**Product:** a restaurant food delivery robot in the figure of a waiter

**Who needs it and why**
- Restaurant groups that are short of staff. They run the robots themselves and pay for repairs, with one handyman per group.
- Guests should enjoy it: a dressed figure with a face, a voice and a tray.

**What it does**
- Staff load the tray and enter a table. The robot drives there, speaks, notices when the dish is taken, and returns.
- Payload 5 kg, on a flat area of at least 300 x 230 mm, 0.75 to 1.0 m above the floor.
- At least 0.6 m/s; stops within 0.4 m.
- An 8 hour shift on one charge.

**Where it works**
- Level tile, dry or freshly mopped, with lips up to 2 mm. Food and drink get spilled on it.
- Floors already have a 30 mm magnetic strip, with curves down to 500 mm radius, and 125 kHz table cards.
- At most 600 mm wide and 850 mm long; 1.4 to 1.75 m tall; at most 50 kg, for two people to lift.

**Safety**
- Stops for obstacles between 150 and 800 mm high.
- Stays upright under a 40 N push at the shoulders from any side, or 100 N down on the tray's front edge.
- A stop button that works without software. One person can push a dead robot away.

**Upkeep**
- Ordinary hand keys only. Battery changed in 15 minutes, a drive motor in 2 hours.

**Business**
- 150 a year. Selling price under $6,000; build cost under $3,000.
- The maker is a small machine works: $15,000 for all tooling, and no room for laminating.

## Design

## What the brief asks of the structure

The dish is the difficulty. It must hang ahead of the body, where guests can reach it, on a tall and narrow figure. With the tray's middle 310 mm ahead of the axle, 5 kg pulls forward with 49 N x 0.31 m = 15 N m. A hand on the tray's front edge, 465 mm ahead, adds 100 N x 0.465 m = 47 N m at the shoulders.

I estimate 42 kg empty, so 47 kg or 461 N loaded. A stop from 0.67 m/s within 0.4 m needs 0.67² / 0.8 = 0.56 m/s² at least.

## Choosing the layout

| Question | Chosen | Alternative | Why it loses |
|---|---|---|---|
| Arms | fixed | powered lift | needs over 15 N m of holding torque, and two more drives, to bring a dish to a height that can simply be built in |
| Wheels | two sprung drive wheels, four unsprung swivel casters | all six unsprung | a hollow under the axle leaves the drive wheels hanging |
| | | sprung casters | the body would nod under the tray's 15 N m |
| Large shells | vacuum-formed halves | injection moulding | moulds for skirt halves 476 mm high won't fit in $15,000 |
| | | glass fibre | the maker can't laminate |
| Steadying weight | 8 mm base plate, 9.7 kg | 16 mm plate | adds 9.7 kg, and 51.7 kg breaks the 50 kg limit |

The robot is 524 mm wide, about 730 long and 1550 tall. The tray's floor is at 879 mm.

## Keeping a tall figure upright

Weight goes low and back. The 5.2 kg battery sits 155 mm behind the axle and gives back 8 N m, half of the dish's pull. The base plate's front edge is set back 29 mm, and the rear caster blocks are steel where the front ones are aluminium.

The bell-shaped skirt narrows to a rim of about 217 mm radius, which limits the stance. The casters stand as far out as they can swivel inside it. Five acetal skids on a 196 mm radius hang 4 mm over the floor and catch a lean forward or back.

Forward, the robot tips over the front skid's edge, 203 mm ahead. With the centre of mass estimated 18 mm ahead and 0.45 m up, and, with the casters trailing, a lean of under 4° before the skid lands, about 155 mm of lever is left: 461 N x 0.155 m = 71 N m. The hand on the tray takes 100 N x (0.465 - 0.203) m = 26 N m.

## Drive: force needed and force available

Each wheel has a 25 W, 24 V gearmotor at 20:1. It gives 1.47 N m rated and 3.4 peak, on a 125 mm wheel.

- **Speed:** 3000 / 20 = 150 rpm; 0.67 m/s needs 102.
- **Starting at 0.5 m/s²:** 47 x 0.5 = 24 N, plus some 10 N of rolling drag. Rated thrust is 2 x 1.47 / 0.0625 = 47 N.
- **2 mm lip from rest:** the front casters, 25 mm in radius and carrying up to 200 N, need 200 x 9.8 / 23 = 85 N. Peak thrust is 109 N.
- **Grip:** two 38 N springs and the unit's own weight press each wheel down with 98 N. Together they hold 118 N on dry tile (friction 0.6) and 59 N on wet (0.3).

The wheel's axle runs in its own two 6201 bearings, so the gearhead carries none of the robot's weight. They sit 16 mm apart, with the tyre's middle 41 mm from the inner one. If one wheel props half the robot, the outer bearing sees 230 x 41 / 16 = 590 N, well within a 6201's static rating of about 3,100 N.

Each carrier slides on two 12 mm rods in ball bushings, 7 mm down and 0.5 mm up. The upper stop is an adjustable screw, so a drive wheel props the body early in a sideways lean.

## Arms and mast

The shells carry no tray load. A 22 x 2 mm steel tube inside each arm does. If one arm takes the whole hand load, its share of the dish and the tray's own weight, the moment is about 57 N m. Even if all of that reached the section drilled for the shoulder bolt (315 mm³), the stress would be 180 MPa, against 235 for the steel.

The mast is four 20 x 1.5 mm square tubes, tied by plates at 600, 845 and 1080 mm.

## Making 150 a year

| Pieces | Material | Process | What it asks of the shape |
|---|---|---|---|
| Skirt, torso, hatch, apron, tray | ABS 3 mm | vacuum forming, routing or drilling | draft; halves split at the sides |
| Head, shoulder caps, forearms | ABS 2.5 mm | the same | draft; the head splits at its sides, the forearms into top and bottom |
| Visor, sensor window | acrylic 2 mm | forming | follow the shells' curves |
| Seam ribs | ABS 25 mm | routing, jig drilling | flat outlines |
| Base plate | S235, 8 mm | laser, drilling, tapping | flat |
| Decks, panel, brackets, tray shelf | 5052 sheet | laser, bending | one thickness each |
| Mast, arm cores | S235 tube and sheet | sawing, bending or laser cutting, then welding | tubes locate in cut plates |
| Wheel carriers, shoulder blocks | 6061 bar | milling | three set-ups |
| Axles | C45 | turning, milling | steps fall toward the wheel |
| Boards | FR4 | etching, placing | plugs that can't be swapped |

Formed edges vary, so both halves of each side seam lap on a rib and are screwed to it with flush M3 screws. Dowels set the skirt's and torso's ribs on the chassis.

## Sensing, power and cables

The 16-channel track sensor sits 91 mm ahead of the axle. On a 500 mm curve the strip wanders 91² / 1000 = 8 mm there, well inside a 200 mm sensor. One obstacle sensor looks out through a window in the white apron, low on the front. A second hangs under the tray's front, because whatever the tray is about to meet stands above the first one's view. Twelve pressure cells under the tray notice the dish.

The pack holds 25.6 V x 20 Ah = 512 Wh, or 10 hours at 50 W. Someone in front of the tray can't reach a stop button on the back, so a second one sits on the chest, 1010 mm up and 300 mm in from the tray's front edge. The two lie in series, and either one breaks the relay coils directly. That cuts the motors and puts each on a brake resistor; a held release button frees them for pushing.

One loom climbs inside the mast through grommets in 44 mm holes. The tray's two leads run in the left arm, beside its core.

## Assembly and repair

Drive units enter the base plate from below, then come battery, decks, mast, arms, head and shells. The ball bushings are screwed down only after they have settled on their rods.

The battery leaves through the rear hatch. It is 178 mm wide over its sockets, and the opening is 190. For a motor the skirt comes off; with the robot raised on blocks, two screws on top of the guide rods then let the drive unit drop.

## Check against the brief

- **Payload, tray area and height:** met; 5 kg, about 336 x 262 mm flat (300 x 230 asked), 879 mm (750 to 1000 asked).
- **Size:** met; 524 x 730 x 1550 mm, within 600 x 850 x 1750.
- **Mass:** 42 kg estimated, but the steel parts could bring it to 48, close to the limit; to be added up piece by piece before release, then weighed.
- **Speed:** met; 0.67 m/s against 0.6.
- **Stop in 0.4 m:** 0.3 m estimated on the brake resistors; to be tested, above all on wet tile, where braking at 1.1 m/s² takes 47 x 1.1 = 52 N of the 59 N of grip, or 58 N if the robot weighs 48 kg empty. The controller's own 0.5 m/s² would take 0.67² / 1 = 0.45 m, a miss, so an obstacle signal must drop the relays too; see step 3.
- **8 hours:** 8 x 50 = 400 Wh of the pack's 512; the 50 W is an estimate, to be measured over a shift.
- **Strip and cards:** sensor and 125 kHz reader fitted, and the strip stays under the sensor on a 500 mm curve; reading from 37 and 40 mm above the floor is to be tested.
- **2 mm lips:** dry, some 95 N with rolling drag against 109 of peak thrust, a thin margin; to be tested. Wet and from rest, missed: 59 N of grip against 95; see step 1 below.
- **40 N push:** 40 N x 1.13 m = 45 N m, against 71 forward. It should hold about 50 N in the weakest direction; that sum is to be worked out with the casters at their worst, and tested. It starts to rock at about 15 N, as the rim is narrow; if that spills drinks, rim and casters must move outward.
- **100 N on the tray:** the robot stays up and the arm tubes hold by calculation; the tray, its shelf and the shoulder joints are to be tested.
- **Obstacles, dish sensing:** to be tested.
- **Table entry, face and voice:** touchscreen, face board and speaker fitted; their software isn't in the model, and has to be tested with them.
- **Spills:** a sealant bead closes the waist, with its top falling outward; to be tested. It must be cut and renewed whenever the skirt comes off. The gaps round the screen and buttons on the back have no seal yet, and need a gasket; see step 4.
- **Stop button:** met by the wiring, with one button on the back and one on the chest, within reach over the tray.
- **Pushing when dead:** the release button must be held in meanwhile; the force is to be tested.
- **Hand keys only:** met for the battery; missed for a motor, as the waist's bead also takes a knife and a sealant gun; see step 2.
- **Repair times:** to be tested.
- **Price, build cost, tooling:** not costed; quotes for parts and moulds are needed before release. Fixed arms, formed shells, brushed motors and laser-cut plates serve them.

## To be done next

The model that follows doesn't have these changes yet. All four hold up its release, and step 2 also the moulds for skirt and torso.

1. Give the drive wheels soft, grooved rubber tyres with a friction of at least 95 / 196 = 0.485 on wet tile, to be tested; they may wear faster. If none reaches that, the robot must give a spoken warning, as nothing watches behind it, creep back a few centimetres and take the lip at 0.2 m/s: 47 x 0.2² / 2 = 0.9 J against 200 N x 0.002 m = 0.4 J of lift, also to be tested.
2. Put a rubber seal that is pressed in and pulled out by hand in place of the waist's bead; its section has to be worked out, and tested with spills.
3. Let the controller drop the relays at a stop signal from either obstacle sensor, so that the brake resistors stop the robot; the distance is to be tested.
4. Fit gaskets round the screen and the buttons on the back, and test them with spills.

design.py (build123d, millimetres) builds the pieces and their assembly, and ends with product, the parts list, where each made piece names the folder of its shop programs. Its other words: bodies: what moves as one, the first standing still; joins: how the copies of a body hold; joints: a tree, each at 0 in the pose drawn; holds_by: the pair that keeps a setting, or hand, or load; stops: copies that meet at the end of a range; couples: gears, screws, belts and cables; rolls: how it runs on the floor; springs: their two ends; cables: drawn only; order: each copy with the way it comes from, and how far; show: about six seconds of the product at work; along: threaded on before the wire is fixed; carries: the load of its use; yearly: how many are made in a year; spec: the ratings, loads, sizes and flows of such a product; drives: what moves each axis; tools: tool points with their payload; unit: two parts of one bought reducer or screw. Part 1 of 4:

FILE: design.py
"""Waiter robot: a fixed mannequin with a tray, on a sprung two-wheel base that follows a magnetic strip."""

import functools
import math
from bisect import bisect
from itertools import accumulate

from build123d import *


LOW = (Align.CENTER, Align.CENTER, Align.MIN)
HIGH = (Align.CENTER, Align.CENTER, Align.MAX)
SIDES = (1, -1)  # the robot's own left (+x), then its right
FRONT, REAR = -1, 1


def pair(x, y=0):
    return [(side * x, y) for side in SIDES]


def four(x, y):
    return pair(x, -y) + pair(x, y)


def about(middle, points):
    return [(middle[0] + x, middle[1] + y) for x, y in points]


WALL, THIN_WALL, GLAZING = 3, 2.5, 2
HEAD_PAINT = 0.05  # the coat under the two screws at the back of the head
SEAM = 0.5  # from a parting plane to each half's rim
BOND, FOREARM_SEAM = 0.1, 0.09  # adhesive between two formed faces, and from the parting to a bonded rim
LEAN = 2  # draft at the torso's sides, in degrees

SKIRT_PROFILE = [(198, 0), (218, 31), (245, 85), (259, 155), (261, 235), (250, 318), (228, 400), (198, 505), (189, 540)]  # radius, height
SKIRT_BOTTOM, SKIRT_TOP = 29, 505
NECKLINE = [(0, 271), (34, 277), (64, 297), (120, 361), (170, 438), (182, 472), (190, 520)]  # across, height: three arcs a side
TRIM_BOTTOM, TRIM_GRIP, TRIM_LIP = 14, 4, 2
BODY_SEAM, BODY_GAP = 463, 2
SEALANT_WIDE, SEALANT_DEEP, SEALANT_SLOPE, SEALANT_FRONT_SLOPE = 5, 8, 30, 45  # the bead round the waist, and the fall of its top in degrees
SEALANT_BACK = 40  # ahead of this, under the neckline's ends, it fills the slot right down to the apron
APRON_BOTTOM, APRON_BACK = 255, 60
WINDOW_W, WINDOW_H, WINDOW_R, WINDOW_Z = 84, 47, 3, 310
GLAZING_LAP = 8
HATCH_W, HATCH_H, HATCH_R, HATCH_Z, HATCH_LAP, HATCH_GAP = 190, 236, 12, 222, 26, 0.1
HATCH_SCREW_TURN, HATCH_SCREW_ZS = 25, (140, 305)

# Height, half width, depth, and the powers across and in depth (2 is an ellipse)
LAP_ROWS = {FRONT: [(436, 212, 214, 2, 2), (463, 204, 206, 2, 2), (505, 192.5, 193.5, 2, 2)], REAR: [(436, 212, 212, 2, 2), (463, 204, 204, 2, 2), (505, 192.5, 192.5, 2, 2)]}  # 2.5 clear inside the skirt's top
HIP_ROWS = [(594, 171, 167, 2.1, 2.1), (660, 156, 144, 2.4, 2.1), (720, 145, 127, 2.6, 2.2)]
CHEST_ROWS = [(790, 141, 117, 2.6, 2.3), (868, 143, 117, 2.5, 2.5), (978, 155, 126, 2.5, 3), (1050, 163, 131, 2.6, 3.5), (1120, 168, 119, 2.7, 4), (1160, 169, 99, 2.8, 4)]
BACK_ROWS = [(790, 141, 115, 2.8, 2.3), (868, 143, 112, 3.2, 2.6), (978, 155, 112, 3.8, 3.2), (1050, 163, 112, 3.8, 3.6), (1120, 168, 107, 3.4, 4), (1160, 169, 95, 3, 4)]
NECK_ROWS = [(1182, 166, 84, 2.8, 3.6), (1196, 150, 76, 2.6, 3), (1207, 122, 71, 2.3, 2.4), (1222, 87, 68, 2.1, 2.1), (1238, 70, 66.5, 2, 2), (1260, 66, 66, 2, 2), (1274, 63, 63, 2, 2), (1292, 55, 55, 2, 2)]
TORSO_ROWS = {FRONT: LAP_ROWS[FRONT] + HIP_ROWS + CHEST_ROWS + NECK_ROWS, REAR: LAP_ROWS[REAR] + HIP_ROWS + BACK_ROWS + NECK_ROWS}
NECK_TOP = 1274
SPEAKER_Y, SPEAKER_Z, SPEAKER_TILT, RING_D = -130, 737, 11, 126
RING_L, RING_BORE, SPEAKER_DEEP, SPEAKER_CIRCLE, SPEAKER_PILOT, SPEAKER_PILOT_DEPTH = 22, 96, 42, 115, 2.7, 14
GRILLE_D, GRILLE_T, GRILLE_SUNK = 120, 0.8, 1.5
GRILLE_SEAT, GRILLE_HOLE, GRILLE_PITCH, GRILLE_RINGS = GRILLE_D + 0.4, 4, 7, 6

HEAD_PROFILE = [(22, 1258), (57, 1276), (93, 1309), (118, 1355), (128, 1415), (122, 1460), (103, 1496), (70, 1527), (36, 1544), (0, 1550)]  # radius, height
HEAD_BOTTOM = 1276
HEAD_DRAFT = 7  # each half's axis lies this far past the parting
VISOR = [(0, 1489), (55, 1483), (100, 1466), (106, 1459), (108, 1448), (106, 1410), (100, 1374), (97, 1368), (91, 1364), (47, 1359), (0, 1357)]  # five arcs a side
VISOR_BACK = 40
EAR_Z, EAR_BOSS_D, EAR_BOSS_X = 1412, 100, 129
EAR_D, EAR_TIP, EAR_EDGE_R, EAR_CROWN = 94, 154, 14, 6
EAR_BACK, EAR_STEM_D, EAR_STEM_X, EAR_INSERT = 122, 36, 104, (6, 14)

SHOULDER_Z, ARM_X, ELBOW_Z = 1128, 213, 843
CAP_PROFILE = [(64.6, 132), (62.4, 170), (59.6, 204), (55, 228), (43, 245), (24, 256), (0, 259)]  # radius, distance from the robot's middle
CAP_MOUTH, CAP_HOLE_D = 148, 129
ARM_D, ARM_BOTTOM, ARM_TOP = 72, 860, 1096
ELBOW_R, HAND_R, HAND_Y = 42, 37, 300
FOREARM_R, WRIST_R, FOREARM_BLEND = 35, 23, 25

TRAY_W, TRAY_D, TRAY_R, TRAY_Y, TRAY_BOTTOM, TRAY_H = 482, 310, 72, -310, 874, 18
WELL_W, WELL_D, WELL_R, WELL_DEPTH = 356, 282, 40, 13
KNOB_D, KNOB_H = 16, 14

# A rib lies behind each side seam; both halves lap on it, and flush screws hold them to it
RIB_T, RIB_DEEP, RIB_GAP, RIB_SCREW_Y, RIB_INSERT = 25, 10, 0.2, 7.5, (3, 6)
RIB_ZS = {"Skirt rib": (40, 455), "Torso rib": (470, 1060), "Neck rib": (1195, 1268), "Crown rib": (1470, 1550)}
SKIRT_SCREW_ZS, TORSO_SCREW_ZS, CROWN_SCREW_ZS = (90, 260, 435), (530, 660, 780, 1212), (1515,)
RIB_LUG_W, RIB_LUG_R, RIB_LUG_DROP, RIB_LUG_HOLE, RIB_WASHER = 28, 6, 30, 6, (12, 4.3, 1.6)  # the screws only clamp
RIB_LUG_SPREAD, RIB_DOWEL_L, RIB_DOWEL_HOLE, RIB_DOWEL_SLOT = 6, 30, 4.2, 3  # a screw lies this far over a lug's middle, and in both end lugs a dowel as far under it

PAD_D, PAD_H, PAD_BORE, SHELL_HOLE = 20, 10, 5, 5  # pads are bonded inside the head and round the hatchway, where a screw holds them
SKIRT_CURVE, HEAD_CURVE, CHEST_CURVE = 0.3, 0.5, 0.15  # what each wall's curve leaves over a flat face
TONGUE_W, TONGUE_TIP = 30, 10  # bent from the head frame to meet the pads
CHIN_TURN, CHIN_Z = 45, 1324

# ---- Fasteners
CLEAR = {3: 3.4, 4: 4.5, 5: 5.5, 6: 6.6, 8: 9}
PITCH = {3: 0.5, 4: 0.7, 5: 0.8, 6: 1, 8: 1.25, 12: 1.75}
CLINCH_HOLE, STANDOFF_HOLE, STANDOFF_L = 5.4, 4.2, 12  # for M4 clinch nuts and M3 clinch standoffs
BUTTON_HEADS = {3: (5.7, 1.65, 2), 4: (7.6, 2.2, 2.5), 5: (9.5, 2.75, 3), 6: (10.5, 3.3, 4), 8: (14, 4.4, 5)}  # ISO 7380: across, high, key
CAP_HEADS = {4: (7, 4, 3), 6: (10, 6, 5)}  # ISO 4762
SUNK_HEADS = {3: (6.72, 2, 1.1), 8: (17.92, 5, 3)}  # ISO 10642: across, key, the socket's depth
COUNTERSINK, SKID_COUNTERSINK = 6.9, 18.2  # across their seats
LOCK_NUTS = {4: (7, 5), 5: (8, 6.2)}  # ISO 10511: across flats, high
LEAD_IN, BUSH_EDGE = 0.5, 0.3

# ---- Drive units; their sizes run outward along the axle from the gearhead's face
WHEEL_D, WHEEL_W, TRACK, RIM_D = 125, 32, 352, 105
AXLE_Z = WHEEL_D / 2
CARRIER_X, CARRIER_L, CARRIER_SQUARE, CARRIER_LIP, LIP_D = 116, 42, 60, 2, 27
LUG_Y, LUG_BOTTOM, LUG_TOP, LUG_R = 68, -CARRIER_SQUARE / 2, -10.5, 6.5
GUIDE_X, GUIDE_Y, GUIDE_D, GUIDE_L, GUIDE_TAP = 21, 52, 12, 88, 18  # hardened rods, tapped M6 at both ends
GUIDE_SLIP, GUIDE_SEAT, GUIDE_WASHER = 0.03, 14, (18, 6.4, 1.6)  # both seats are bored in one set-up, which keeps the rods parallel
GUIDE_POINTS = [(GUIDE_X, -GUIDE_Y), (GUIDE_X, GUIDE_Y)]
BUSHING_D, BUSHING_L, BUSHING_FLANGE, BUSHING_BOLTS, BUSHING_COUNTERBORE = 21, 57, (27, 42, 6), [(0, -16), (0, 16)], (7.5, 4.1)  # LMH12LUU linear ball bushings
BUSHING_HOLE = 21.5  # lets each bushing settle on its rod before its screws are tightened
SPRING_D, SPRING_WIRE, SPRING_FREE, SPRING_COILS = 26, 1.8, 78, 6  # 38 N each as fitted: each wheel presses with 98 N, and with 81 N at full droop
BUFFER_T, BUFFER_D, BUFFER_BORE, BUFFER_X = 5, 20, 12.5, 27
BUMP, BUMP_SCREW_D, BUMP_SCREW_L, BUMP_NUT = 0.5, 12, 25, (18, 6)  # run down to touch on a flat floor, backed off and locked, so that a drive wheel props the body after 0.3 degrees of roll
BEARING_BORE, BEARING_D, BEARING_W, BEARING_RACE = 12, 32, 10, 18.4  # 6201
BEARING_XS = (14, CARRIER_L - CARRIER_LIP - BEARING_W)
SPACER_D, SPACER_BORE, SLEEVE_D, END_FLOAT = 16, 12.1, 31.9, 0.2  # the bearings alone locate the axle, and the float keeps the motor's screws from preloading them
HUB_X, HUB_L = TRACK / 2 - WHEEL_W / 2 - CARRIER_X, 24
AXLE_START, AXLE_HEAD_D, AXLE_SLIP, AXLE_SOCKET, AXLE_TAP = 3, 18, 11.96, 15, 13
AXLE_END = HUB_X + HUB_L - 0.5
KEY_W, KEY_L, KEY_SEAT = 4, 18, 2.5  # DIN 6885 A
KEY_X = HUB_X + HUB_L / 2
SHAFT_D, SHAFT_L, PILOT_L = 8, 16, 2  # the gearmotor's output
SHAFT_KEY_W, SHAFT_KEY_L, SHAFT_KEY_SEAT, SHAFT_KEY_X, SHAFT_KEY_GRIP = 3, 8, 1.8, 8, 0.02  # the gearhead's own key, DIN 6885 A, tight in its P9 seat
AXLE_SLOT_W, AXLE_SLOT_END = 3.05, 13  # that key slides in it, so that no thrust reaches the gearhead
SLEEVE_L = BEARING_XS[0] - PILOT_L - END_FLOAT
MOTOR_D, FLANGE_T, MOTOR_CIRCLE, GEARHEAD_L, MOTOR_L, ENCODER_D, ENCODER_L = 52, 6, 70, 40, 60, 36, 13
MOTOR_BOLTS = four(*[MOTOR_CIRCLE / 2 * math.sqrt(0.5)] * 2)
MOTOR_TAP = 11
GEAR_RATIO = 20

# ---- Chassis
BASE_Z, BASE_T, BASE_R, RIB_NOTCH = 100, 8, 243, (9, 40)  # a heavy plate that fills the skirt, as the tall body needs
BASE_SETBACK = 29  # its front edge is set back, as weight ahead of the casters would help the tray to tip it
BASE_TOP = BASE_Z + BASE_T
GUIDE_Z, BUSHING_TOP = AXLE_Z + LUG_TOP - GUIDE_SEAT, BASE_TOP + BUSHING_FLANGE[2]
BUMP_SCREWS, BUMP_SCREW_Z = pair(CARRIER_X + BUFFER_X), AXLE_Z + CARRIER_SQUARE / 2 + BUFFER_T + BUMP + BUMP_SCREW_L
BUSHINGS = four(CARRIER_X + GUIDE_X, GUIDE_Y)
BUSHING_SCREWS = [point for bushing in BUSHINGS for point in about(bushing, BUSHING_BOLTS)]
DROOP = GUIDE_Z + GUIDE_L - BUSHING_TOP - BUFFER_T
SPRING_L = BASE_Z - AXLE_Z - LUG_TOP
WHEEL_SLOT = (40, 116)
CASTERS = pair(60, -153) + pair(95, 134)  # as far out as they can swivel, 3 clear of the edge trim
SKID_D, SKID_GAP, SKID_NOSE, SKID_TAP = 25, 4, 5, 20  # anti-tip skids hang this far over the floor, and catch the robot when it leans
SKID_CIRCLE_R, SKID_TURNS = 196, (0, 38, -38, 163, -163)  # just inside the edge trim, in degrees from the front
SKIDS = [(SKID_CIRCLE_R * math.sin(math.radians(turn)), -SKID_CIRCLE_R * math.cos(math.radians(turn))) for turn in SKID_TURNS]
CASTER_H, CASTER_PLATE, CASTER_T, CASTER_BOLTS, CASTER_WHEEL_D, CASTER_WHEEL_W, CASTER_TRAIL = 70, 60, 3, four(21, 21), 50, 18, 18
CASTER_SCREWS = [point for caster in CASTERS for point in about(caster, CASTER_BOLTS)]
PILLAR_FLATS, PILLAR_L, PILLAR_TAP = 13, 140, 20
LOWER_PILLARS, UPPER_PILLARS = four(165, 85), four(150, 70)
DECK_T, LOWER_DECK_R, UPPER_DECK_R = 3, 210, 192
LOWER_DECK_Z = BASE_TOP + PILLAR_L
UPPER_DECK_Z = LOWER_DECK_Z + DECK_T + PILLAR_L
LOWER_TOP, UPPER_TOP = LOWER_DECK_Z + DECK_T, UPPER_DECK_Z + DECK_T
GROMMET_HOLE, GROMMET_WALL = 44, 2
BASE_WAY, MOTOR_WAY, POWER_WAY, CHARGE_WAY = (0, -31), (-100, -88), (-112, 128), (112, 128)  # cable holes
LOWER_WAYS = [(0, 0), MOTOR_WAY, POWER_WAY, CHARGE_WAY]
RIBBON_Y, RIBBON_SLOT, HEADER_SLOT = -177, (44, 16), (64, 24)  # the ribbon's 20-way plug passes the decks, and goes into its header through the base plate
EARTH_AT, TAG_T, TAG_L = (-102, 62), 0.8, 16  # bonds the chassis to the pack's minus
SHEET = 2  # brackets

BATTERY, BATTERY_Y = (166, 140, 125), 155  # right at the back, against the tray's load
BATTERY_LIP, BATTERY_STUDS, STUD_L = 25, about((0, BATTERY_Y), [(0, -38), (0, 38)]), 18
STRAP_X, STRAP_W, STRAP_T = 24, 25, 1.5
TRACK_SENSOR, TRACK_BODY, TRACK_HOLE_Z, TRACK_HOLE_XS, TRACK_TAB = (200, 18, 50), 36, 45, (50, 70), 8
TRACK_Y, TRACK_Z, HEADER_Y = -82, 37, -95  # its rear face, its sensing edge and its header
TRACK_BRACKET_W, TRACK_FLANGE, TRACK_SCREWS = 124, 26, pair(25, TRACK_Y + 17)
READER, READER_Y, READER_Z, READER_BOLTS = (70, 48, 18), 78, 58, pair(22)
READER_HANGER_X, READER_HANGER_END, READER_SCREWS = 39, 63, pair(54, READER_Y)
RANGE_BODY, RANGE_Y, RANGE_TONGUE_W, RANGE_BOLT_X = (38, 30, 16), -217, 60, 24
RANGE_Z, RANGE_TILT = WINDOW_Z - 4, 12  # it looks upward, so that the floor lies beyond its stop and slow zones
BASE_TAPS = {BUMP_SCREW_D: BUMP_SCREWS, 6: CASTER_SCREWS, 4: [*TRACK_SCREWS, *READER_SCREWS, EARTH_AT, *BUSHING_SCREWS]}
RAIL_Y, RAIL_L, RAIL_H, RAIL_SCREWS = 140, 130, 7.5, pair(56, 140)  # DIN 35 top-hat rail
RAIL_PITCH, RAIL_UNIT = 18, (17.5, 76, 62)
CONVERTER, CONVERTER_AT, CONVERTER_BOLTS = (64, 74, 30), (118, 0), [(0, -43), (0, 43)]
SOCKET_TURN, SOCKET_Z, SOCKET_HOLE, SOCKET_DEEP = 135, 170, 16.5, 18

# Boards: size, middle on the deck, and keyed plugs from that middle, no two alike on one board
BOARD_T, BOARD_R, BOARD_INSET, PLUG_H = 1.6, 3, 4.5, 2
DRIVER, DRIVER_AT = (76, 116), (-118, 0)
DRIVER_PLUGS = {"power": (0, 50), "left motor": (-16, -46), "right motor": (16, -46), "brake release": (-1, -46), "control": (32, 24)}
CONTROLLER, CONTROLLER_AT = (136, 96), (0, -118)
CONTROLLER_PLUGS = {"track": (0, -39), "power": (-51, 40), "left encoder": (-36, 41), "right encoder": (-23, 41), "driver": (-6, 41), "reader": (14, 41), "range": (32, 41), "tray": (49, 41),
                    "stop": (-39, 29), "dish": (-26, 29), "screen": (-9, 29), "face": (10, 29), "speech": (25, 29), "receiver": (42, 29)}
FACE, FACE_Y, FACE_Z, FACE_PLUG = (130, 60), -64, 1424, (0, -20)
EYE_X, EYE_R, EYE_LEDS = 36, 14, 9
COMPUTER, COMPUTER_AT, COMPUTER_PLUGS = (85, 56), (0, 120), {"power": (-24, -22), "link": (-8, -22), "microphone": (8, -22), "sound": (24, -22)}
AMPLIFIER, AMPLIFIER_AT, AMPLIFIER_PLUGS = (46, 62), (120, 0), {"speaker": (-14, -14), "power": (-14, 0), "sound": (-14, 14)}
RECEIVER, RECEIVER_AT, RECEIVER_PLUG = (30, 44), (-120, 0), (0, -9)
MODULE_SOCKET = (10, 6, 8)

# ---- Mast
TUBE, TUBE_WALL, TUBE_R, UPRIGHTS, FOOT_H = 20, 1.5, 2, four(55, 42), 8
MAST_PLATE, PANEL_LEDGE = (146, 120), 84
HIP_Z, WAIST_Z, CHEST_Z = 600, 845, 1080
OUTRIGGERS = {LOWER_DECK_Z: 234, UPPER_DECK_Z: 206, HIP_Z: 144, WAIST_Z: 118, CHEST_Z: 128}  # each deck's and plate's level, and how far out it holds the ribs
OUTRIGGER_ROOT, OUTRIGGER_TIP = 40, 14
RIB_DATUMS, RIB_SLOTS = (UPPER_DECK_Z, CHEST_Z), (LOWER_DECK_Z, HIP_Z)  # a rib's upper dowel sits in a hole, its lower one in an upright slot
BEAM_Z, BEAM_END = 1112, 143
FLANGE_PLATE_T, SHOULDER_PLATE, SHOULDER_CIRCLE, DOWEL_D, DOWEL_L, DOWEL_Z = 5, (112, 56), 50, 4, 10, 18
DOWEL_SLIP, DOWEL_SEAT = 0.1, DOWEL_D - 0.03
SHOULDER_BOLTS = four(*[SHOULDER_CIRCLE / 2 * math.sqrt(0.5)] * 2)
SHOULDER_DOWELS = [(0, DOWEL_Z), (0, -DOWEL_Z)]
ARM_WAY, ARM_WAY_D = (0, -38), 10
NECK_PLATE, HEAD_PLATE, HEAD_FRAME_Z = (44, 98), (44, 66), 1300
HEAD_BOLTS, HEAD_DOWELS = [(0, -24), (0, 24)], [(14, 24), (-14, -24)]
HEAD_DISC_R, HEAD_WAY, HEAD_WAY_D, MICROPHONE_AT, MICROPHONE_HOLE = 52, (33, 0), 14, (-34, 0), 13
EAR_STAY, EAR_STAY_W, FACE_STAY_W = [(40, 1301), (66, 1301), (103, 1362), (103, 1424)], 24, 36
PANEL_W, PANEL_T, PANEL_Y, PANEL_FLANGE, PANEL_SCREWS = 140, 3, 92, 30, pair(40, 72)
SCREEN, SCREEN_Z, SCREEN_GAP, VESA = (186, 116, 22), 1002, 1.5, four(37.5, 37.5)  # 7 inch, VESA 75
BUTTON_X, BUTTON_Z, BUTTON_HOLE, BUTTON_DEEP, STOP_OPENING, POWER_OPENING = 32, 895, 22.5, 36, 44, 32
CHEST_STOP_Z = 1010  # the second stop button, within reach over the tray, where the chest is nearly flat
RELEASE_AT, RELEASE_HOLE, RELEASE_OPENING = (0, 920), 16.5, 21  # held in, this button frees the brake, so that the dead robot is easily pushed

# ---- Arms
CORE_D, CORE_WALL, CORE_BEND, CORE_END, CORE_TOP = 22, 2, 45, 318, 1144
BLOCK, BLOCK_END, BLOCK_BORE, BLOCK_DEEP, BLOCK_TAP = 50, 232, 22.3, 43, 14
CORE_BOLT_D, CORE_BOLT_L, CORE_BOLT_SEAT = 8, 40, 41.5  # an ISO 7379 shoulder screw in reamed holes sets each arm's swing and height
BLOCK_X = BEAM_END + FLANGE_PLATE_T
FORMER_T, FORMER_ZS, FORMER_WAY, CAP_FORMER_X = 5, (905, 1065), (-22, 0), 150
POST_YS, POST_D, POST_TOP, POST_SPIGOT, POST_SPIGOT_L, POST_TAP = (-HAND_Y, -210), 14, 881, 8, 4, 16
LEAD_WAY, LEAD_WAY_D = (-15, -245), 12
SHELF_W, SHELF_FRONT, SHELF_BACK, SHELF_LIP, SHELF_EAR, SHELF_JOG, SHELF_END = 320, -398, -182, 12, (-322, -196), (171, 187), 225
SHELF_T, SHELF_SLOT = 3, 10  # the slots take up the arms' spread
FILM, FILM_T, FILM_Y = (312, 204), 0.5, (SHELF_FRONT + SHELF_BACK) / 2
PUCK_D, PUCK_H, PUCK_GRID = 12, 3, (98, 95, 4, 3)  # the tray lies on these alone, one over each pressure cell
TRAY_SLEEVE, TRAY_HOLE, TRAY_WASHER = (10, 6.4, 11), 12.5, (16, 10, 4)  # the knobs tighten on the sleeves, and foam washers, squeezed by 1, keep the tray quiet
SHELF_Z = TRAY_BOTTOM + TRAY_H - WELL_DEPTH - WALL - PUCK_H - SHELF_T
SHELF_WAY, SHELF_WAY_D = (75, LEAD_WAY[1]), 24
TRAY_SENSOR, TRAY_SENSOR_BOLT_X, TRAY_SENSOR_DIP, TRAY_SENSOR_Z = (38, 12, 18), 30, 12, SHELF_Z - 6.5  # on the shelf's front lip, in the tray's shadow


# ======== Shapes that several pieces share


@functools.cache
def smooth(profile):
    """The curve through a (radius, height) profile; one that ends on the axis is level there."""
    if profile[-1][0]:
        return Edge.make_spline([Vector(p) for p in profile])
    return Edge.make_spline([Vector(p) for p in (*profile, *((-r, z) for r, z in profile[-2::-1]))]).trim(0, 0.5)


def under(curve, t, depth):
    return curve @ t + Vector(0, 0, 1).cross(curve % t) * depth


def turned(profile, depth):
    """The solid that a profile sweeps about Z, depth under its skin."""
    curve, steps = smooth(tuple(profile)), 24
    points = [tuple(under(curve, k / steps, depth))[:2] for k in range(steps + 1)]
    first, last = points[0], (points[-1][0] if profile[-1][0] else 0, points[-1][1])
    skin = Edge.make_spline([Vector(p) for p in (*points[:-1], last)], [curve % 0, curve % 1], parameters=[k / steps for k in range(steps + 1)])
    with BuildPart() as solid:
        with BuildSketch(Plane.XZ):
            with BuildLine():
                add(skin)
                Polyline(*dict.fromkeys([last, (0, last[1]), (0, first[1]), first]))
            make_face()
        revolve(axis=Axis.Z)
    return solid.part


def seat(profile, z, turn=0):
    """The place on a round skin at height z, so many degrees round from the front. Its Z points outward, its Y up the wall."""
    curve, low, high = smooth(tuple(profile)), 0, 1
    while high - low > 1e-6:
        middle = (low + high) / 2
        low, high = (middle, high) if (curve @ middle).Y < z else (low, middle)
    way = curve % low
    return Rot(0, 0, turn) * Pos(0, -(curve @ low).X, z) * Rot(90 + math.degrees(math.atan2(way.X, way.Y)), 0, 0)


@functools.cache
def bell(depth):
    return turned(SKIRT_PROFILE, depth)


@functools.cache
def dome(depth):
    return turned(CAP_PROFILE, depth)


@functools.cache
def egg(side, depth):
    return turned(HEAD_PROFILE, depth).moved(Pos(0, -side * HEAD_DRAFT, 0) * Rot(0, 0, -side * 90))


@functools.cache
def skull(side, depth):
    """The egg with the two bosses for the ears."""
    whole = egg(side, depth)
    with BuildPart() as head:
        add(whole)
        with BuildSketch(Plane.YZ):
            with Locations((0, EAR_Z)):
                Circle(EAR_BOSS_D / 2 - depth)
                with Locations((-side * 5, 0)):
                    Rectangle(10, EAR_BOSS_D - 2 * depth)
        extrude(amount=EAR_BOSS_X + 10, both=True)
    return head.part


def even(rows, count=50):
    """Rows at even steps, on curves that pass through the given ones and never overshoot them."""
    steps = [math.hypot(b[0] - a[0], b[1] - a[1]) ** 0.6 for a, b in zip(rows, rows[1:])]
    rates = [[(v - u) / h for u, v in zip(a, b)] for a, b, h in zip(rows, rows[1:], steps)]
    slopes = [rates[0], *([2 * p * q / (p + q) if p * q > 0 else 0 for p, q in zip(a, b)] for a, b in zip(rates, rates[1:])), rates[-1]]
    run, out = [0, *accumulate(steps)], []
    for i in range(count):
        s = i * run[-1] / (count - 1)
        k = min(bisect(run, s), len(steps)) - 1
        t, h = (s - run[k]) / steps[k], steps[k]
        out.append([(1 + 2 * t) * (1 - t) ** 2 * a + t * (1 - t) ** 2 * h * p + t * t * (3 - 2 * t) * b + t * t * (t - 1) * h * q for a, b, p, q in zip(rows[k], rows[k + 1], slopes[k], slopes[k + 1])])
    return out


def girth(z, half, deep, across, along, side, count=10):
    """Points round the front or rear half of one torso row. They lean in by the draft, and run on past the parting."""
    lean, past = math.tan(math.radians(LEAN)), 8
    arc = [(math.cos(t) ** (2 / across), math.sin(t) ** (2 / along)) for t in (k * math.pi / 400 for k in range(200))]
    fine = [(half + past * lean, -past), *(((half - lean * deep * v * (1 - v)) * u, deep * v) for u, v in arc), (0, deep)]
    run = [0, *accumulate(map(math.dist, fine, fine[1:]))]
    spots = [(bisect(run, s := run[-1] * k / count) - 1, s) for k in range(count)]
    quarter = [[a + (b - a) * (s - run[i]) / (run[i + 1] - run[i]) for a, b in zip(fine[i], fine[i + 1])] for i, s in spots]
    return [Vector(way * x, side * y, z) for way, points in ((1, quarter + fine[-1:]), (-1, quarter[::-1])) for x, y in points]


@functools.cache
def trunk(side, depth):
    """The front or rear half of the torso as a solid, depth under its skin."""
    rows, wires = [girth(*row, side) for row in even(TORSO_ROWS[side])], []
    for i, row in enumerate(rows):
        below, above, last = rows[max(i - 1, 0)], rows[min(i + 1, len(rows) - 1)], len(row) - 1
        outward = [(row[min(k + 1, last)] - row[max(k - 1, 0)]).cross(above[k] - below[k]).normalized() * side for k in range(last + 1)]
        points = [p - way * depth for p, way in zip(row, outward)]
        if i in (0, len(rows) - 1):
            points = [Vector(p.X, p.Y, points[0].Z) for p in points]
        wires.append(Wire([Edge.make_spline(points, parameters=list(range(last + 1))), Edge.make_line(points[-1], points[0])]))
    return Solid.make_loft(wires)


def limb_outline(depth):
    """A forearm's plan, from the elbow at the origin to the ball hand."""
    with BuildSketch() as plan:
        Polygon((depth - FOREARM_R, 0), (depth - WRIST_R, -HAND_Y), (WRIST_R - depth, -HAND_Y), (FOREARM_R - depth, 0), align=None)
        Circle(ELBOW_R - depth)
        with Locations((0, -HAND_Y)):
            Circle(HAND_R - depth)
        fillet(vertices().filter_by(lambda v: -HAND_Y + 1 < v.Y < -1), FOREARM_BLEND + depth)
    return plan.sketch


@functools.cache
def limb(depth):
    """The upper half of a forearm as a solid, depth under its skin."""
    plan = limb_outline(depth)
    with BuildPart() as arm:
        with BuildSketch():
            add(plan)
            split(bisect_by=Plane.YZ)
        revolve(axis=-Axis.Y, revolution_arc=180)
    return arm.part


@functools.cache
def dish(depth):
    """The tray as a solid, depth under its skin; z = 0 is its lower edge."""
    draft, slope, past, edge_r, floor_r = 8, 30, 8, 6, 4
    grow = past * math.tan(math.radians(draft)) - depth / math.cos(math.radians(draft))
    widen = depth * (1 - math.sin(math.radians(slope))) / math.cos(math.radians(slope))
    with BuildPart() as tray:
        with BuildSketch(Plane.XY.offset(-past)):
            RectangleRounded(TRAY_W + 2 * grow, TRAY_D + 2 * grow, TRAY_R + grow)
        extrude(amount=TRAY_H + past - depth, taper=draft)
        fillet(edges().group_by(Axis.Z)[-1], edge_r - depth)
        with BuildSketch(Plane.XY.offset(TRAY_H - depth)):
            RectangleRounded(WELL_W + 2 * widen, WELL_D + 2 * widen, WELL_R + widen)
        extrude(amount=-WELL_DEPTH, taper=slope, mode=Mode.SUBTRACT)
        fillet(faces().filter_by(Plane.XY).sort_by(Axis.Z)[-1].inner_wires()[0].edges(), edge_r - depth)
        fillet(faces().filter_by(Plane.XY).sort_by(Axis.Z)[1].edges(), floor_r + depth)
    return tray.part


def arcs(half):
    """A face that is symmetric about the upright: three-point arcs through the points of its right half."""
    with BuildSketch() as shape:
        with BuildLine():
            for k in range(0, len(half) - 2, 2):
                ThreePointArc(*half[k:k + 3])
            mirror(about=Plane.YZ)
            if half[-1][0]:
                Line(half[-1], (-half[-1][0], half[-1][1]))
        make_face()
    return shape.sketch


def rounded(width, height, radius, z):
    with BuildSketch() as shape:
        with Locations((0, z)):
            RectangleRounded(width, height, radius)
    return shape.sketch


def strip(path, t):
    """The section of a sheet t thick whose middle follows path; every bend has one thickness of radius inside."""
    with BuildLine() as middle:
        FilletPolyline(*path, radius=1.5 * t)
    with BuildSketch() as shape:
        for edge in middle.edges():
            with BuildLine():
                sides = [[under(edge, s, depth) for s in (0, 0.5, 1)] for depth in (t / 2, -t / 2)]
                for a, b, c in sides:
                    Line(a, c) if edge.geom_type == GeomType.LINE else ThreePointArc(a, b, c)
                for end in (0, 2):
                    Line(sides[0][end], sides[1][end])
            make_face()
    return shape.sketch


def tongue(place, level, t, root, hole):
    """A tongue of the plate that lies at level: it leaves at the radius root, and is bent to lie flat under place."""
    face = Plane(place)
    out, middle = Vector(face.z_dir.X, face.z_dir.Y).normalized(), face.origin - face.z_dir * t / 2
    rise = level + t / 2 - middle.Z
    corner = Vector(rise * face.y_dir.dot(out) / face.y_dir.Z, rise)
    section = strip([(root - middle.dot(out), rise), corner, -corner.normalized() * TONGUE_TIP], t)
    with BuildPart() as tab:
        with BuildSketch(Plane(middle, x_dir=out, z_dir=out.cross(Vector(0, 0, 1)))):
            add(section)
        extrude(amount=TONGUE_W / 2, both=True)
        bore([place], hole, t)
    return tab.part


def outrigger_plan(level, t, root):
    """The two arms that the plate at level sends out to the ribs, from x = root."""
    reach, front = OUTRIGGERS[level] + TONGUE_TIP, RIB_T / 2 + 2 * t
    half = [(reach, front), (reach, front + OUTRIGGER_TIP), (root - TONGUE_TIP, front + OUTRIGGER_ROOT)]
    with BuildSketch() as plan:
        Polygon(*half, *((-x, y) for x, y in half[::-1]), align=None)
    return plan.sketch


def outrigger_flanges(level, t, root):
    """The front edge of each arm, bent down; a rib's lug is screwed against it, and its dowel enters it."""
    x, y, z, start = OUTRIGGERS[level], (RIB_T + t) / 2, level - RIB_LUG_DROP, root + 4
    section = strip([(y, z - RIB_LUG_W / 2), (y, level + t / 2), (y + OUTRIGGER_TIP, level + t / 2)], t)
    with BuildPart() as flanges:
        with BuildSketch(Plane.YZ.offset(start)):
            add(section)
        extrude(amount=x + TONGUE_TIP - start)
        with BuildSketch(Plane.XZ.offset(-RIB_T / 2)):
            with Locations((x, z + RIB_LUG_SPREAD)):
                Circle(CLINCH_HOLE / 2)
            with Locations((x, z - RIB_LUG_SPREAD)):
                if level in RIB_DATUMS:
                    Circle(RIB_DOWEL_HOLE / 2)
                elif level in RIB_SLOTS:
                    SlotCenterToCenter(RIB_DOWEL_SLOT, RIB_DOWEL_HOLE, rotation=90)
        extrude(amount=-t, mode=Mode.SUBTRACT)
        mirror(about=Plane.YZ)
    return flanges.part


def seam_curve(inside, heights, start=0):
    """The line on a shell's inside that a rib's front edge follows, between two heights and from x = start outward. It runs upward on the robot's left."""
    plane = Plane.XZ.offset(RIB_T / 2)
    cut = plane.to_local_coords(section(inside, plane))
    with BuildSketch() as window:
        with Locations((start, heights[0])):
            Rectangle(600, heights[1] - heights[0], align=(Align.MIN, Align.MIN))
        add(cut, mode=Mode.INTERSECT)
    curve = window.edges().filter_by(GeomType.BSPLINE)[0]
    return curve if (curve % 0).Y > 0 and (curve @ 0).X > 0 else curve.reversed()


def band(curve, deep, count):
    """A rib's plan, from just inside a curve to deep under it, each edge in so many arcs."""
    sides = [[under(curve, k / (2 * count), depth) for k in range(2 * count + 1)] for depth in (RIB_GAP, deep)]
    with BuildSketch() as shape:
        with BuildLine():
            for points in sides:
                for k in range(0, 2 * count, 2):
                    ThreePointArc(*points[k:k + 3])
            for end in (0, -1):
                Line(sides[0][end], sides[1][end])
        make_face()
    return shape.sketch


def keep(x0, x1, y0, y1, z0, z1):
    """Trims the piece that is being built to a box."""
    with Locations(((x0 + x1) / 2, (y0 + y1) / 2, (z0 + z1) / 2)):
        Box(abs(x1 - x0), abs(y1 - y0), abs(z1 - z0), mode=Mode.INTERSECT)


def holes(points, d):
    """Round holes in the sketch that is being drawn."""
    with Locations(*points):
        Circle(d / 2, mode=Mode.SUBTRACT)


def bore(places, d, depth, over=1):
    """Holes in the piece that is being built, down the Z of each place, from a little over it."""
    with Locations(*[place * Pos(0, 0, over) for place in places]):
        Cylinder(d / 2, depth + 2 * over, align=HIGH, mode=Mode.SUBTRACT)


@functools.cache
def countersunk_hole(wall):
    r, top = CLEAR[3] / 2, COUNTERSINK / 2
    mouth, throat = (top + 1, wall + 1), (r, wall + r - top)
    with BuildPart() as hole:
        with BuildSketch(Plane.XZ):
            with BuildLine():
                Spline(mouth, throat)
                Polyline(throat, (r, -1), (0, -1), (0, wall + 1), mouth)
            make_face()
        revolve(axis=Axis.Z)
    return hole.part


def countersink(places, wall):
    """Holes for flush M3 screws through a wall, from places on its inner face."""
    hole = countersunk_hole(wall)
    with Locations(*places):
        add(hole, mode=Mode.SUBTRACT)


def tap_hole(places, d, depth):
    """Blind tapped holes: the thread at its major diameter, then the tap drill's run-on and point."""
    core = d - PITCH[d]
    end = depth + 3 * PITCH[d]
    hole = spun([(0, 0), (d / 2, 0), (d / 2, -depth), (core / 2, -depth), (core / 2, -end), (0, -end - point(core))])
    with Locations(*places):
        add(hole, mode=Mode.SUBTRACT)


def point(d):
    """The length of a 118 degree drill's point."""
    return d / 2 / math.tan(math.radians(59))


def spun(outline, axis=Axis.Z):
    """A (radius, length) outline, revolved."""
    with BuildPart() as part:
        with BuildSketch(Plane.XZ if axis == Axis.Z else Plane.YX):
            Polygon(*outline, align=None)
        revolve(axis=axis)
    return part.part


def ring(outside, inside, length, edge=0):
    with BuildPart() as part:
        Cylinder(outside / 2, length, align=LOW)
        Hole(inside / 2)
        if edge:
            chamfer(edges().filter_by(GeomType.CIRCLE), edge)
    return part.part


def square_tube(side, wall, radius, length):
    with BuildPart() as tube:
        with BuildSketch():
            RectangleRounded(side, side, radius)
            RectangleRounded(side - 2 * wall, side - 2 * wall, radius - wall, mode=Mode.SUBTRACT)
        extrude(amount=length)
    return tube.part


def corners(size):
    """The four fixing holes of a board."""
    return four(size[0] / 2 - BOARD_INSET, size[1] / 2 - BOARD_INSET)


# ======== Places

FLIP = Rot(180, 0, 0)
FORWARD, BACKWARD, OUTWARD = Rot(90, 0, 0), Rot(0, 0, 180) * Rot(90, 0, 0), Rot(0, 90, 0)  # each turns Z that way


def at(points, z, turn=Location()):
    return [Pos(x, y, z) * turn for x, y in points]


def moved(places, *offsets):
    return [place * offset for place in places for offset in offsets]


def sunk(places, depth, turn=Location()):
    return moved(places, Pos(0, 0, -depth) * turn)


def seam_seats(inside, heights):
    """For the front and the rear half: where it is screwed to its ribs, on its inner face, Z outward."""
    hits = [max(inside.find_intersection_points(Axis((0, -RIB_SCREW_Y, z), (1, 0, 0))), key=lambda hit: hit[0].X) for z in heights]
    return {side: [Location(Plane((s * p.X, side * RIB_SCREW_Y, p.Z), z_dir=(s * way.X, -side * way.Y, way.Z))) for s in SIDES for p, way in hits] for side in (FRONT, REAR)}


def on_rib(name, places, hands=SIDES, sides=(FRONT, REAR)):
    """The numbers of those places that lie on the left or right rib of this name, and in the front or rear half."""
    low, high = RIB_ZS[name]
    return [n for n, (x, y, z) in enumerate((place.position for place in places), 1) if low < z < high and math.copysign(1, x) in hands and math.copysign(1, y) in sides]


SKIRT_SEATS, TORSO_SEATS, CROWN_SEATS = seam_seats(bell(WALL), SKIRT_SCREW_ZS), seam_seats(trunk(FRONT, WALL), TORSO_SCREW_ZS), seam_seats(egg(FRONT, THIN_WALL), CROWN_SCREW_ZS)
SEAM_WALLS = [(place, wall) for seats, wall in ((SKIRT_SEATS, WALL), (TORSO_SEATS, WALL), (CROWN_SEATS, THIN_WALL)) for place in seats[FRONT] + seats[REAR]]
RIB_INSERTS = [place for place, wall in SEAM_WALLS]  # each stands up to the shell's inner face
RIB_LUGS = [(x, level - RIB_LUG_DROP) for level, x in OUTRIGGERS.items()]
RIB_BOLTS = about((0, RIB_LUG_SPREAD), RIB_LUGS)
RIB_PINS = [(x, z - RIB_LUG_SPREAD) for level, (x, z) in zip(OUTRIGGERS, RIB_LUGS) if level in RIB_DATUMS + RIB_SLOTS]
RIBS = [Location(), Rot(0, 0, 180)]

# Where screws hold the hatch and the head, on the outside of the skin; then the inner face of the pad behind each
HATCH_SEATS = [seat(SKIRT_PROFILE, z, s * (180 - HATCH_SCREW_TURN)) for z in HATCH_SCREW_ZS for s in SIDES]
HEAD_SEATS = {side: [Pos(0, -side * HEAD_DRAFT, 0) * seat(HEAD_PROFILE, CHIN_Z, s * (90 + side * (90 - CHIN_TURN))) for s in SIDES] for side in (FRONT, REAR)}
HATCH_PADS = sunk(HATCH_SEATS, WALL + SKIRT_CURVE + PAD_H)
HEAD_PADS = {side: sunk(seats, THIN_WALL + HEAD_CURVE + PAD_H) for side, seats in HEAD_SEATS.items()}
TONGUE_HOLE = {FRONT: SHELL_HOLE, REAR: CLINCH_HOLE}  # the face is screwed from inside, the back of the head from outside

SOCKET = seat(SKIRT_PROFILE, SOCKET_Z, SOCKET_TURN)
SPEAKER = Pos(0, SPEAKER_Y, SPEAKER_Z) * Rot(90 - SPEAKER_TILT, 0, 0)
SPEAKER_BOLTS = four(*[SPEAKER_CIRCLE / 2 * math.sqrt(0.5)] * 2)
PANEL = Pos(0, PANEL_Y, 0) * BACKWARD  # on the back panel's face: x across as seen from behind, y the height
STOP_AT, POWER_AT = pair(BUTTON_X, BUTTON_Z)
CHEST_SKIN = min(trunk(FRONT, 0).find_intersection_points(Axis((0, 0, CHEST_STOP_Z), (0, -1, 0))), key=lambda hit: hit[0].Y)
CHEST_STOP = Location(Plane(CHEST_SKIN[0], z_dir=CHEST_SKIN[1]))  # on the outside of the chest, Z outward
FACE_PLACE = Pos(0, FACE_Y, FACE_Z) * FORWARD  # on the rear face of the head frame's front stay
RANGE = Pos(0, RANGE_Y, RANGE_Z) * Rot(90 - RANGE_TILT, 0, 0)
TRAY_RANGE = Pos(0, SHELF_FRONT - SHELF_T / 2, TRAY_SENSOR_Z) * FORWARD
RANGE_BOLTS, TRAY_RANGE_BOLTS = moved([RANGE], *at(pair(RANGE_BOLT_X), 0)), moved([TRAY_RANGE], *at(pair(TRAY_SENSOR_BOLT_X), 0))

DRIVES = [Rot(0, 0, 90 - 90 * side) * Pos(CARRIER_X, 0, AXLE_Z) for side in SIDES]  # on each gearhead's face, X outward
GUIDES = moved(DRIVES, *at(GUIDE_POINTS, -AXLE_Z))  # on the floor under each rod
ELBOWS = at(pair(ARM_X), ELBOW_Z)
SHOULDERS = [Pos(0, 0, SHOULDER_Z) * Rot(0, 0, 90 - 90 * side) * Rot(90, 90, 0) for side in SIDES]  # on the robot's middle: Z outward, Y up
SHOULDER_CAPS = [Pos(0, 0, SHOULDER_Z) * Rot(0, 0, 90 - 90 * side) * OUTWARD for side in SIDES]
POSTS = [(side * ARM_X, y) for side in SIDES for y in POST_YS]


# ======== Shells


def skirt_half(side):
    outer, inner = bell(0), bell(WALL)
    with BuildPart() as skirt:
        add(outer)
        keep(-300, 300, side * SEAM, side * 300, SKIRT_BOTTOM, SKIRT_TOP)
        add(inner, mode=Mode.SUBTRACT)
        countersink(SKIRT_SEATS[side], WALL)
    return skirt.part


def make_skirt_front():
    half, neckline = skirt_half(FRONT), arcs(NECKLINE)
    with BuildPart() as skirt:
        add(half)
        with BuildSketch(Plane.XZ):
            add(neckline)
        extrude(amount=300, mode=Mode.SUBTRACT)
    return skirt.part


def make_skirt_rear():
    half, opening = skirt_half(REAR), rounded(HATCH_W, HATCH_H, HATCH_R, HATCH_Z)
    with BuildPart() as skirt:
        add(half)
        with BuildSketch(Plane.XZ):
            add(opening)
        extrude(amount=-300, mode=Mode.SUBTRACT)
        bore(HATCH_SEATS, SHELL_HOLE, WALL)
        bore([SOCKET], SOCKET_HOLE, WALL)
    return skirt.part


def hatch_outline():
    return rounded(HATCH_W + 2 * HATCH_LAP, HATCH_H + 2 * HATCH_LAP, HATCH_R + HATCH_LAP / 2, HATCH_Z)


def make_hatch():
    outer, inner, outline = bell(-WALL - HATCH_GAP), bell(-HATCH_GAP), hatch_outline()
    with BuildPart() as hatch:
        with BuildSketch(Plane.XZ.offset(-100)):
            add(outline)
        extrude(amount=-200)
        add(outer, mode=Mode.INTERSECT)
        add(inner, mode=Mode.SUBTRACT)
        bore(sunk(HATCH_SEATS, -WALL), SHELL_HOLE, WALL)
    return hatch.part


def make_apron():
    """The white panel that shows in the skirt's neckline."""
    outer, inner, opening = bell(WALL + BOND), bell(2 * WALL + BOND), rounded(WINDOW_W, WINDOW_H, WINDOW_R, WINDOW_Z)
    with BuildPart() as apron:
        add(outer)
        keep(-300, 300, -300, -APRON_BACK, APRON_BOTTOM, BODY_SEAM - BODY_GAP)
        add(inner, mode=Mode.SUBTRACT)
        with BuildSketch(Plane.XZ):
            add(opening)
        extrude(amount=300, mode=Mode.SUBTRACT)
    return apron.part


def make_window():
    outer, inner = bell(2 * (WALL + BOND)), bell(2 * (WALL + BOND) + GLAZING)
    wide, high = WINDOW_W / 2 + GLAZING_LAP, WINDOW_H / 2 + GLAZING_LAP
    with BuildPart() as window:
        add(outer)
        keep(-wide, wide, -300, -100, WINDOW_Z - high, WINDOW_Z + high)
        add(inner, mode=Mode.SUBTRACT)
    return window.part


def torso_half(side):
    outer, inner = trunk(side, 0), trunk(side, WALL)
    with BuildPart() as torso:
        add(outer)
        keep(-300, 300, side * SEAM, side * 300, BODY_SEAM, NECK_TOP)
        add(inner, mode=Mode.SUBTRACT)
        bore(sunk(SHOULDER_CAPS, -ARM_X), CAP_HOLE_D, ARM_X - BEAM_END + 8)
        countersink(TORSO_SEATS[side], WALL)
    return torso.part


def make_torso_front():
    half = torso_half(FRONT)
    with BuildPart() as torso:
        add(half)
        bore([SPEAKER], RING_D + 2 * BOND, RING_L, over=5)
        bore([CHEST_STOP], BUTTON_HOLE, WALL)
    return torso.part


def back_openings():
    """Round the screen and the three buttons, as seen from behind."""
    with BuildSketch() as openings:
        with Locations((0, SCREEN_Z)):
            RectangleRounded(SCREEN[0] + 2 * SCREEN_GAP, SCREEN[1] + 2 * SCREEN_GAP, 6 + SCREEN_GAP)
        for place, d in ((STOP_AT, STOP_OPENING), (POWER_AT, POWER_OPENING), (RELEASE_AT, RELEASE_OPENING)):
            with Locations(place):
                Circle(d / 2)
    return openings.sketch


def make_torso_rear():
    half, openings = torso_half(REAR), back_openings()
    with BuildPart() as torso:
        add(half)
        with BuildSketch(Plane(PANEL)):
            add(openings)
        extrude(amount=40, mode=Mode.SUBTRACT)
    return torso.part


def watershed(z, slope):
    """A cone that stands at the height of the apron's top, and passes through the skirt's inside at z."""
    low, fall = BODY_SEAM - BODY_GAP, math.tan(math.radians(slope))
    r = -sunk([seat(SKIRT_PROFILE, z)], WALL)[0].position.Y + (z - low) / fall
    return spun([(0, low), (r, low), (0, low + r * fall)])


def make_waist_sealant():
    """A gunned bead that shuts the slot between skirt and torso, the side seams behind it, and the gap over the apron. Its top falls outward, so that spills run off."""
    outer, inner, neckline = bell(WALL), bell(WALL + SEALANT_WIDE), arcs(NECKLINE)
    top, front_top = watershed(SKIRT_TOP, SEALANT_SLOPE), watershed(BODY_SEAM, SEALANT_FRONT_SLOPE)
    with BuildPart() as bib:  # where the torso shows in the neckline
        with BuildSketch(Plane.XZ):
            add(neckline)
        extrude(amount=300)
        add(front_top, mode=Mode.SUBTRACT)
    halves = []
    for side in (FRONT, REAR):
        whole = trunk(side, 0)
        with BuildPart() as half:
            add(whole)
            keep(-300, 300, side * SEAM, side * 300, BODY_SEAM, HIP_Z)
        halves.append(half.part)
    with BuildPart() as bead:
        add(outer)
        keep(-300, 300, -300, 300, 0, SKIRT_TOP + SEALANT_DEEP)
        add(top, mode=Mode.INTERSECT)
        add(inner, mode=Mode.SUBTRACT)
        with Locations((0, -SEALANT_BACK, SKIRT_TOP - SEALANT_DEEP)):  # round the back and sides it fills only the slot's mouth
            Box(600, 400, 100, align=(Align.CENTER, Align.MIN, Align.MAX), mode=Mode.SUBTRACT)
        add(bib.part, mode=Mode.SUBTRACT)
        add(halves, mode=Mode.SUBTRACT)
    return bead.part

def head_half(side):
    outer, inner = skull(side, 0), skull(side, THIN_WALL)
    with BuildPart() as head:
        add(outer)
        keep(-EAR_BOSS_X, EAR_BOSS_X, side * SEAM, side * 200, HEAD_BOTTOM, 1600)
        add(inner, mode=Mode.SUBTRACT)
        countersink(CROWN_SEATS[side], THIN_WALL)
    return head.part


def make_head_front():
    half, opening = head_half(FRONT), arcs(VISOR)
    with BuildPart() as head:
        add(half)
        with BuildSketch(Plane.XZ):
            add(opening)
        extrude(amount=200, mode=Mode.SUBTRACT)
    return head.part


def make_head_rear():
    half = head_half(REAR)
    with BuildPart() as head:
        add(half)
        bore(HEAD_SEATS[REAR], SHELL_HOLE, THIN_WALL)
    return head.part


def make_visor():
    outer, inner = egg(FRONT, THIN_WALL + BOND), egg(FRONT, THIN_WALL + BOND + GLAZING)
    with BuildPart() as visor:
        add(outer)
        keep(-200, 200, -200, -VISOR_BACK, VISOR[-1][1] - GLAZING_LAP, VISOR[0][1] + GLAZING_LAP)
        add(inner, mode=Mode.SUBTRACT)
    return visor.part


def ear_outline():
    """Half an ear's section: radius, and distance from the robot's middle."""
    r = EAR_D / 2
    with BuildSketch() as half:
        with BuildLine():
            Polyline((0, EAR_TIP), (0, EAR_STEM_X), (EAR_STEM_D / 2, EAR_STEM_X), (EAR_STEM_D / 2, EAR_BACK), (r, EAR_BACK), (r, EAR_TIP - EAR_CROWN))
            TangentArc((0, EAR_TIP), (r, EAR_TIP - EAR_CROWN), tangent=(1, 0))
        make_face()
        fillet(vertices().group_by(Axis.X)[-1].sort_by(Axis.Y)[-1], EAR_EDGE_R)
    return half.sketch


def make_ear():
    half = ear_outline()
    with BuildPart() as ear:
        with BuildSketch(Plane.XZ):
            add(half)
        revolve(axis=Axis.Z)
        bore([Pos(0, 0, EAR_STEM_X) * FLIP], *EAR_INSERT, over=0)  # for an M5 insert
    return ear.part


def arm_slot():
    """In the shoulder cap's underside, open toward its mouth."""
    with BuildSketch() as slot:
        with Locations((0, (ARM_X + CAP_MOUTH) / 2)):
            SlotCenterToCenter(ARM_X - CAP_MOUTH, ARM_D + 2 * BOND, rotation=90)
    return slot.sketch


def make_shoulder_cap():
    outer, inner, slot = dome(0), dome(THIN_WALL), arm_slot()
    with BuildPart() as cap:
        add(outer)
        keep(-70, 70, -70, 70, CAP_MOUTH, 300)
        add(inner, mode=Mode.SUBTRACT)
        with BuildSketch(Plane.YZ.offset(15)):
            add(slot)
        extrude(amount=60, mode=Mode.SUBTRACT)
    return cap.part


def make_upper_arm():
    return ring(ARM_D, ARM_D - 2 * THIN_WALL, ARM_TOP - ARM_BOTTOM)


def make_forearm_bottom():
    """Lies open side down, as it is formed."""
    outer, inner = limb(0), limb(THIN_WALL)
    with BuildPart() as shell:
        add(outer)
        add(inner, mode=Mode.SUBTRACT)
        split(bisect_by=Plane.XY.offset(FOREARM_SEAM))
    return shell.part


def forearm_openings():
    with BuildSketch() as openings:
        Circle(ARM_D / 2 + BOND)
        with Locations(*[(0, y) for y in POST_YS]):
            Circle(POST_D / 2 + BOND)
        with Locations(LEAD_WAY):
            Circle(LEAD_WAY_D / 2)
    return openings.sketch


def make_forearm_top():
    half, openings = make_forearm_bottom(), forearm_openings()
    with BuildPart() as shell:
        add(half)
        extrude(openings, 50, dir=(0, 0, 1), mode=Mode.SUBTRACT)
    return shell.part


def make_tray():
    outer, inner = dish(0), dish(WALL)
    with BuildPart() as tray:
        add(outer)
        keep(-300, 300, -200, 200, 0, 50)
        add(inner, mode=Mode.SUBTRACT)
        bore(at(pair(ARM_X, -HAND_Y - TRAY_Y), TRAY_H), TRAY_HOLE, WALL)
    return tray.part


def along_rib(name, points):
    """Those (x, z) that lie at the height of this rib."""
    return [(x, z) for x, z in points if RIB_ZS[name][0] < z < RIB_ZS[name][1]]


def rib_holes(name, points):
    """The same, as places on the left rib's front face."""
    return [Pos(x, -RIB_T / 2, z) * FORWARD for x, z in along_rib(name, points)]


def rib_seats(name):
    """The inserts of the left rib, or of the one over the crown."""
    return [RIB_INSERTS[n - 1] for n in on_rib(name, RIB_INSERTS, SIDES if name == "Crown rib" else (1,))]


def rib(name, inside, count, start=0):
    """A strip that follows a shell's inside along the seam, with a lug toward each outrigger."""
    curve, lugs, reach = seam_curve(inside, RIB_ZS[name], start), along_rib(name, RIB_LUGS), 50
    strip_plan, room = band(curve, RIB_DEEP, count), band(curve, reach, count) if lugs else None
    with BuildPart() as piece:
        with BuildSketch(Plane.XZ):
            if lugs:
                with Locations(*about((reach / 2, 0), lugs)):
                    SlotCenterToCenter(reach, RIB_LUG_W)
                add(room, mode=Mode.INTERSECT)
            add(strip_plan)
            for x, z in lugs:
                fillet(vertices().filter_by(lambda v: v.X > x + 1 and abs(abs(v.Y - z) - RIB_LUG_W / 2) < 0.001), RIB_LUG_R)
        extrude(amount=RIB_T / 2, both=True)
        if lugs:
            bore(rib_holes(name, RIB_BOLTS), RIB_LUG_HOLE, RIB_T)
            bore(rib_holes(name, RIB_PINS), DOWEL_SEAT, RIB_T)
        bore(rib_seats(name), RIB_INSERT[0] + 1, RIB_DEEP + 2)
    return piece.part


def make_skirt_rib():
    return rib("Skirt rib", bell(WALL), 14)


def make_torso_rib():
    return rib("Torso rib", trunk(FRONT, WALL), 11)


def make_neck_rib():
    return rib("Neck rib", trunk(FRONT, WALL), 10)


def make_crown_rib():
    return rib("Crown rib", egg(FRONT, THIN_WALL), 12, -300)


def make_pad():
    return ring(PAD_D, PAD_BORE, PAD_H)


def make_speaker_ring():
    """Its face is z = 0."""
    with BuildPart() as bezel:
        Cylinder(RING_D / 2, RING_L, align=HIGH)
        chamfer(edges().filter_by(GeomType.CIRCLE), 2 * LEAD_IN)
        CounterBoreHole(RING_BORE / 2, GRILLE_SEAT / 2, GRILLE_SUNK)
        bore(at(SPEAKER_BOLTS, -RING_L, FLIP), SPEAKER_PILOT, SPEAKER_PILOT_DEPTH, over=0)
    return bezel.part


def make_grille():
    with BuildPart() as grille:
        with BuildSketch():
            Circle(GRILLE_D / 2)
            Circle(GRILLE_HOLE / 2, mode=Mode.SUBTRACT)
            for k in range(1, GRILLE_RINGS + 1):
                with PolarLocations(k * GRILLE_PITCH, 6 * k):
                    Circle(GRILLE_HOLE / 2, mode=Mode.SUBTRACT)
        extrude(amount=GRILLE_T)
    return grille.part


# ======== Drive unit


def carrier_outline():
    with BuildSketch() as outline:
        Rectangle(CARRIER_SQUARE, CARRIER_SQUARE)
        with Locations((0, (LUG_TOP + LUG_BOTTOM) / 2)):
            Rectangle(2 * LUG_Y, LUG_TOP - LUG_BOTTOM)
        roots = vertices().filter_by(lambda v: abs(v.X) < LUG_Y - 1 and abs(v.Y) < CARRIER_SQUARE / 2 - 1)
        fillet(vertices() - roots, 2)
        fillet(vertices().filter_by(lambda v: any(v.distance_to(root) < 0.01 for root in roots)), LUG_R)
    return outline.sketch


def make_wheel_carrier():
    """Holds the gearmotor and both axle bearings; a guide rod stands in each lug."""
    outline = carrier_outline()
    with BuildPart() as carrier:
        with BuildSketch(Plane.YZ):
            add(outline)
        extrude(amount=CARRIER_L)
        face = Rot(0, -90, 0)
        bore([face], BEARING_D, CARRIER_L - CARRIER_LIP, over=0)
        bore([face], LIP_D, CARRIER_L)
        bore(at(GUIDE_POINTS, LUG_TOP), GUIDE_D, GUIDE_SEAT, over=0)
        bore(at(GUIDE_POINTS, LUG_TOP), CLEAR[6], LUG_TOP - LUG_BOTTOM)
        mouths = edges().filter_by(GeomType.CIRCLE).filter_by(lambda e: e.is_closed)
        chamfer([e for e in mouths if abs(e.arc_center.X) < 0.01 or abs(e.arc_center.Z - LUG_TOP) < 0.01], LEAD_IN)
        tap_hole(moved([face], *at(MOTOR_BOLTS, 0)), 4, MOTOR_TAP)
    return carrier.part


def axle_outline():
    """Diameter and distance along the axle, from the wheel's end to the head."""
    return [(AXLE_SLIP - 2 * LEAD_IN, AXLE_END), (AXLE_SLIP, AXLE_END - LEAD_IN), (AXLE_SLIP, CARRIER_L - 1), (BEARING_BORE, CARRIER_L - CARRIER_LIP), (BEARING_BORE, BEARING_XS[0]),
            (AXLE_HEAD_D - 2 * LEAD_IN, BEARING_XS[0]), (AXLE_HEAD_D, BEARING_XS[0] - LEAD_IN), (AXLE_HEAD_D, AXLE_START)]


def make_axle():
    socket = AXLE_START + AXLE_SOCKET
    blank = spun([(0, AXLE_END), *((d / 2, x) for d, x in axle_outline()), (SHAFT_D / 2 + LEAD_IN, AXLE_START), (SHAFT_D / 2, AXLE_START + LEAD_IN), (SHAFT_D / 2, socket), (0, socket + point(SHAFT_D))], Axis.X)
    with BuildPart() as axle:
        add(blank)
        tap_hole([Pos(AXLE_END, 0, 0) * OUTWARD], 5, AXLE_TAP)
        with BuildSketch(Plane.XY.offset(SHAFT_D / 2 - 1)):
            SlotOverall(2 * AXLE_SLOT_END, AXLE_SLOT_W)
        extrude(amount=AXLE_HEAD_D / 2, mode=Mode.SUBTRACT)
        with BuildSketch(Plane.XY.offset(BEARING_BORE / 2 - KEY_SEAT)):
            with Locations((KEY_X, 0)):
                SlotOverall(KEY_L, KEY_W)
        extrude(amount=KEY_W, mode=Mode.SUBTRACT)
    return axle.part


def make_bearing_spacer():
    return ring(SPACER_D, SPACER_BORE, BEARING_XS[1] - BEARING_XS[0] - BEARING_W, BUSH_EDGE)


def make_wheel_spacer():
    return ring(SPACER_D, SPACER_BORE, HUB_X - BEARING_XS[1] - BEARING_W, BUSH_EDGE)
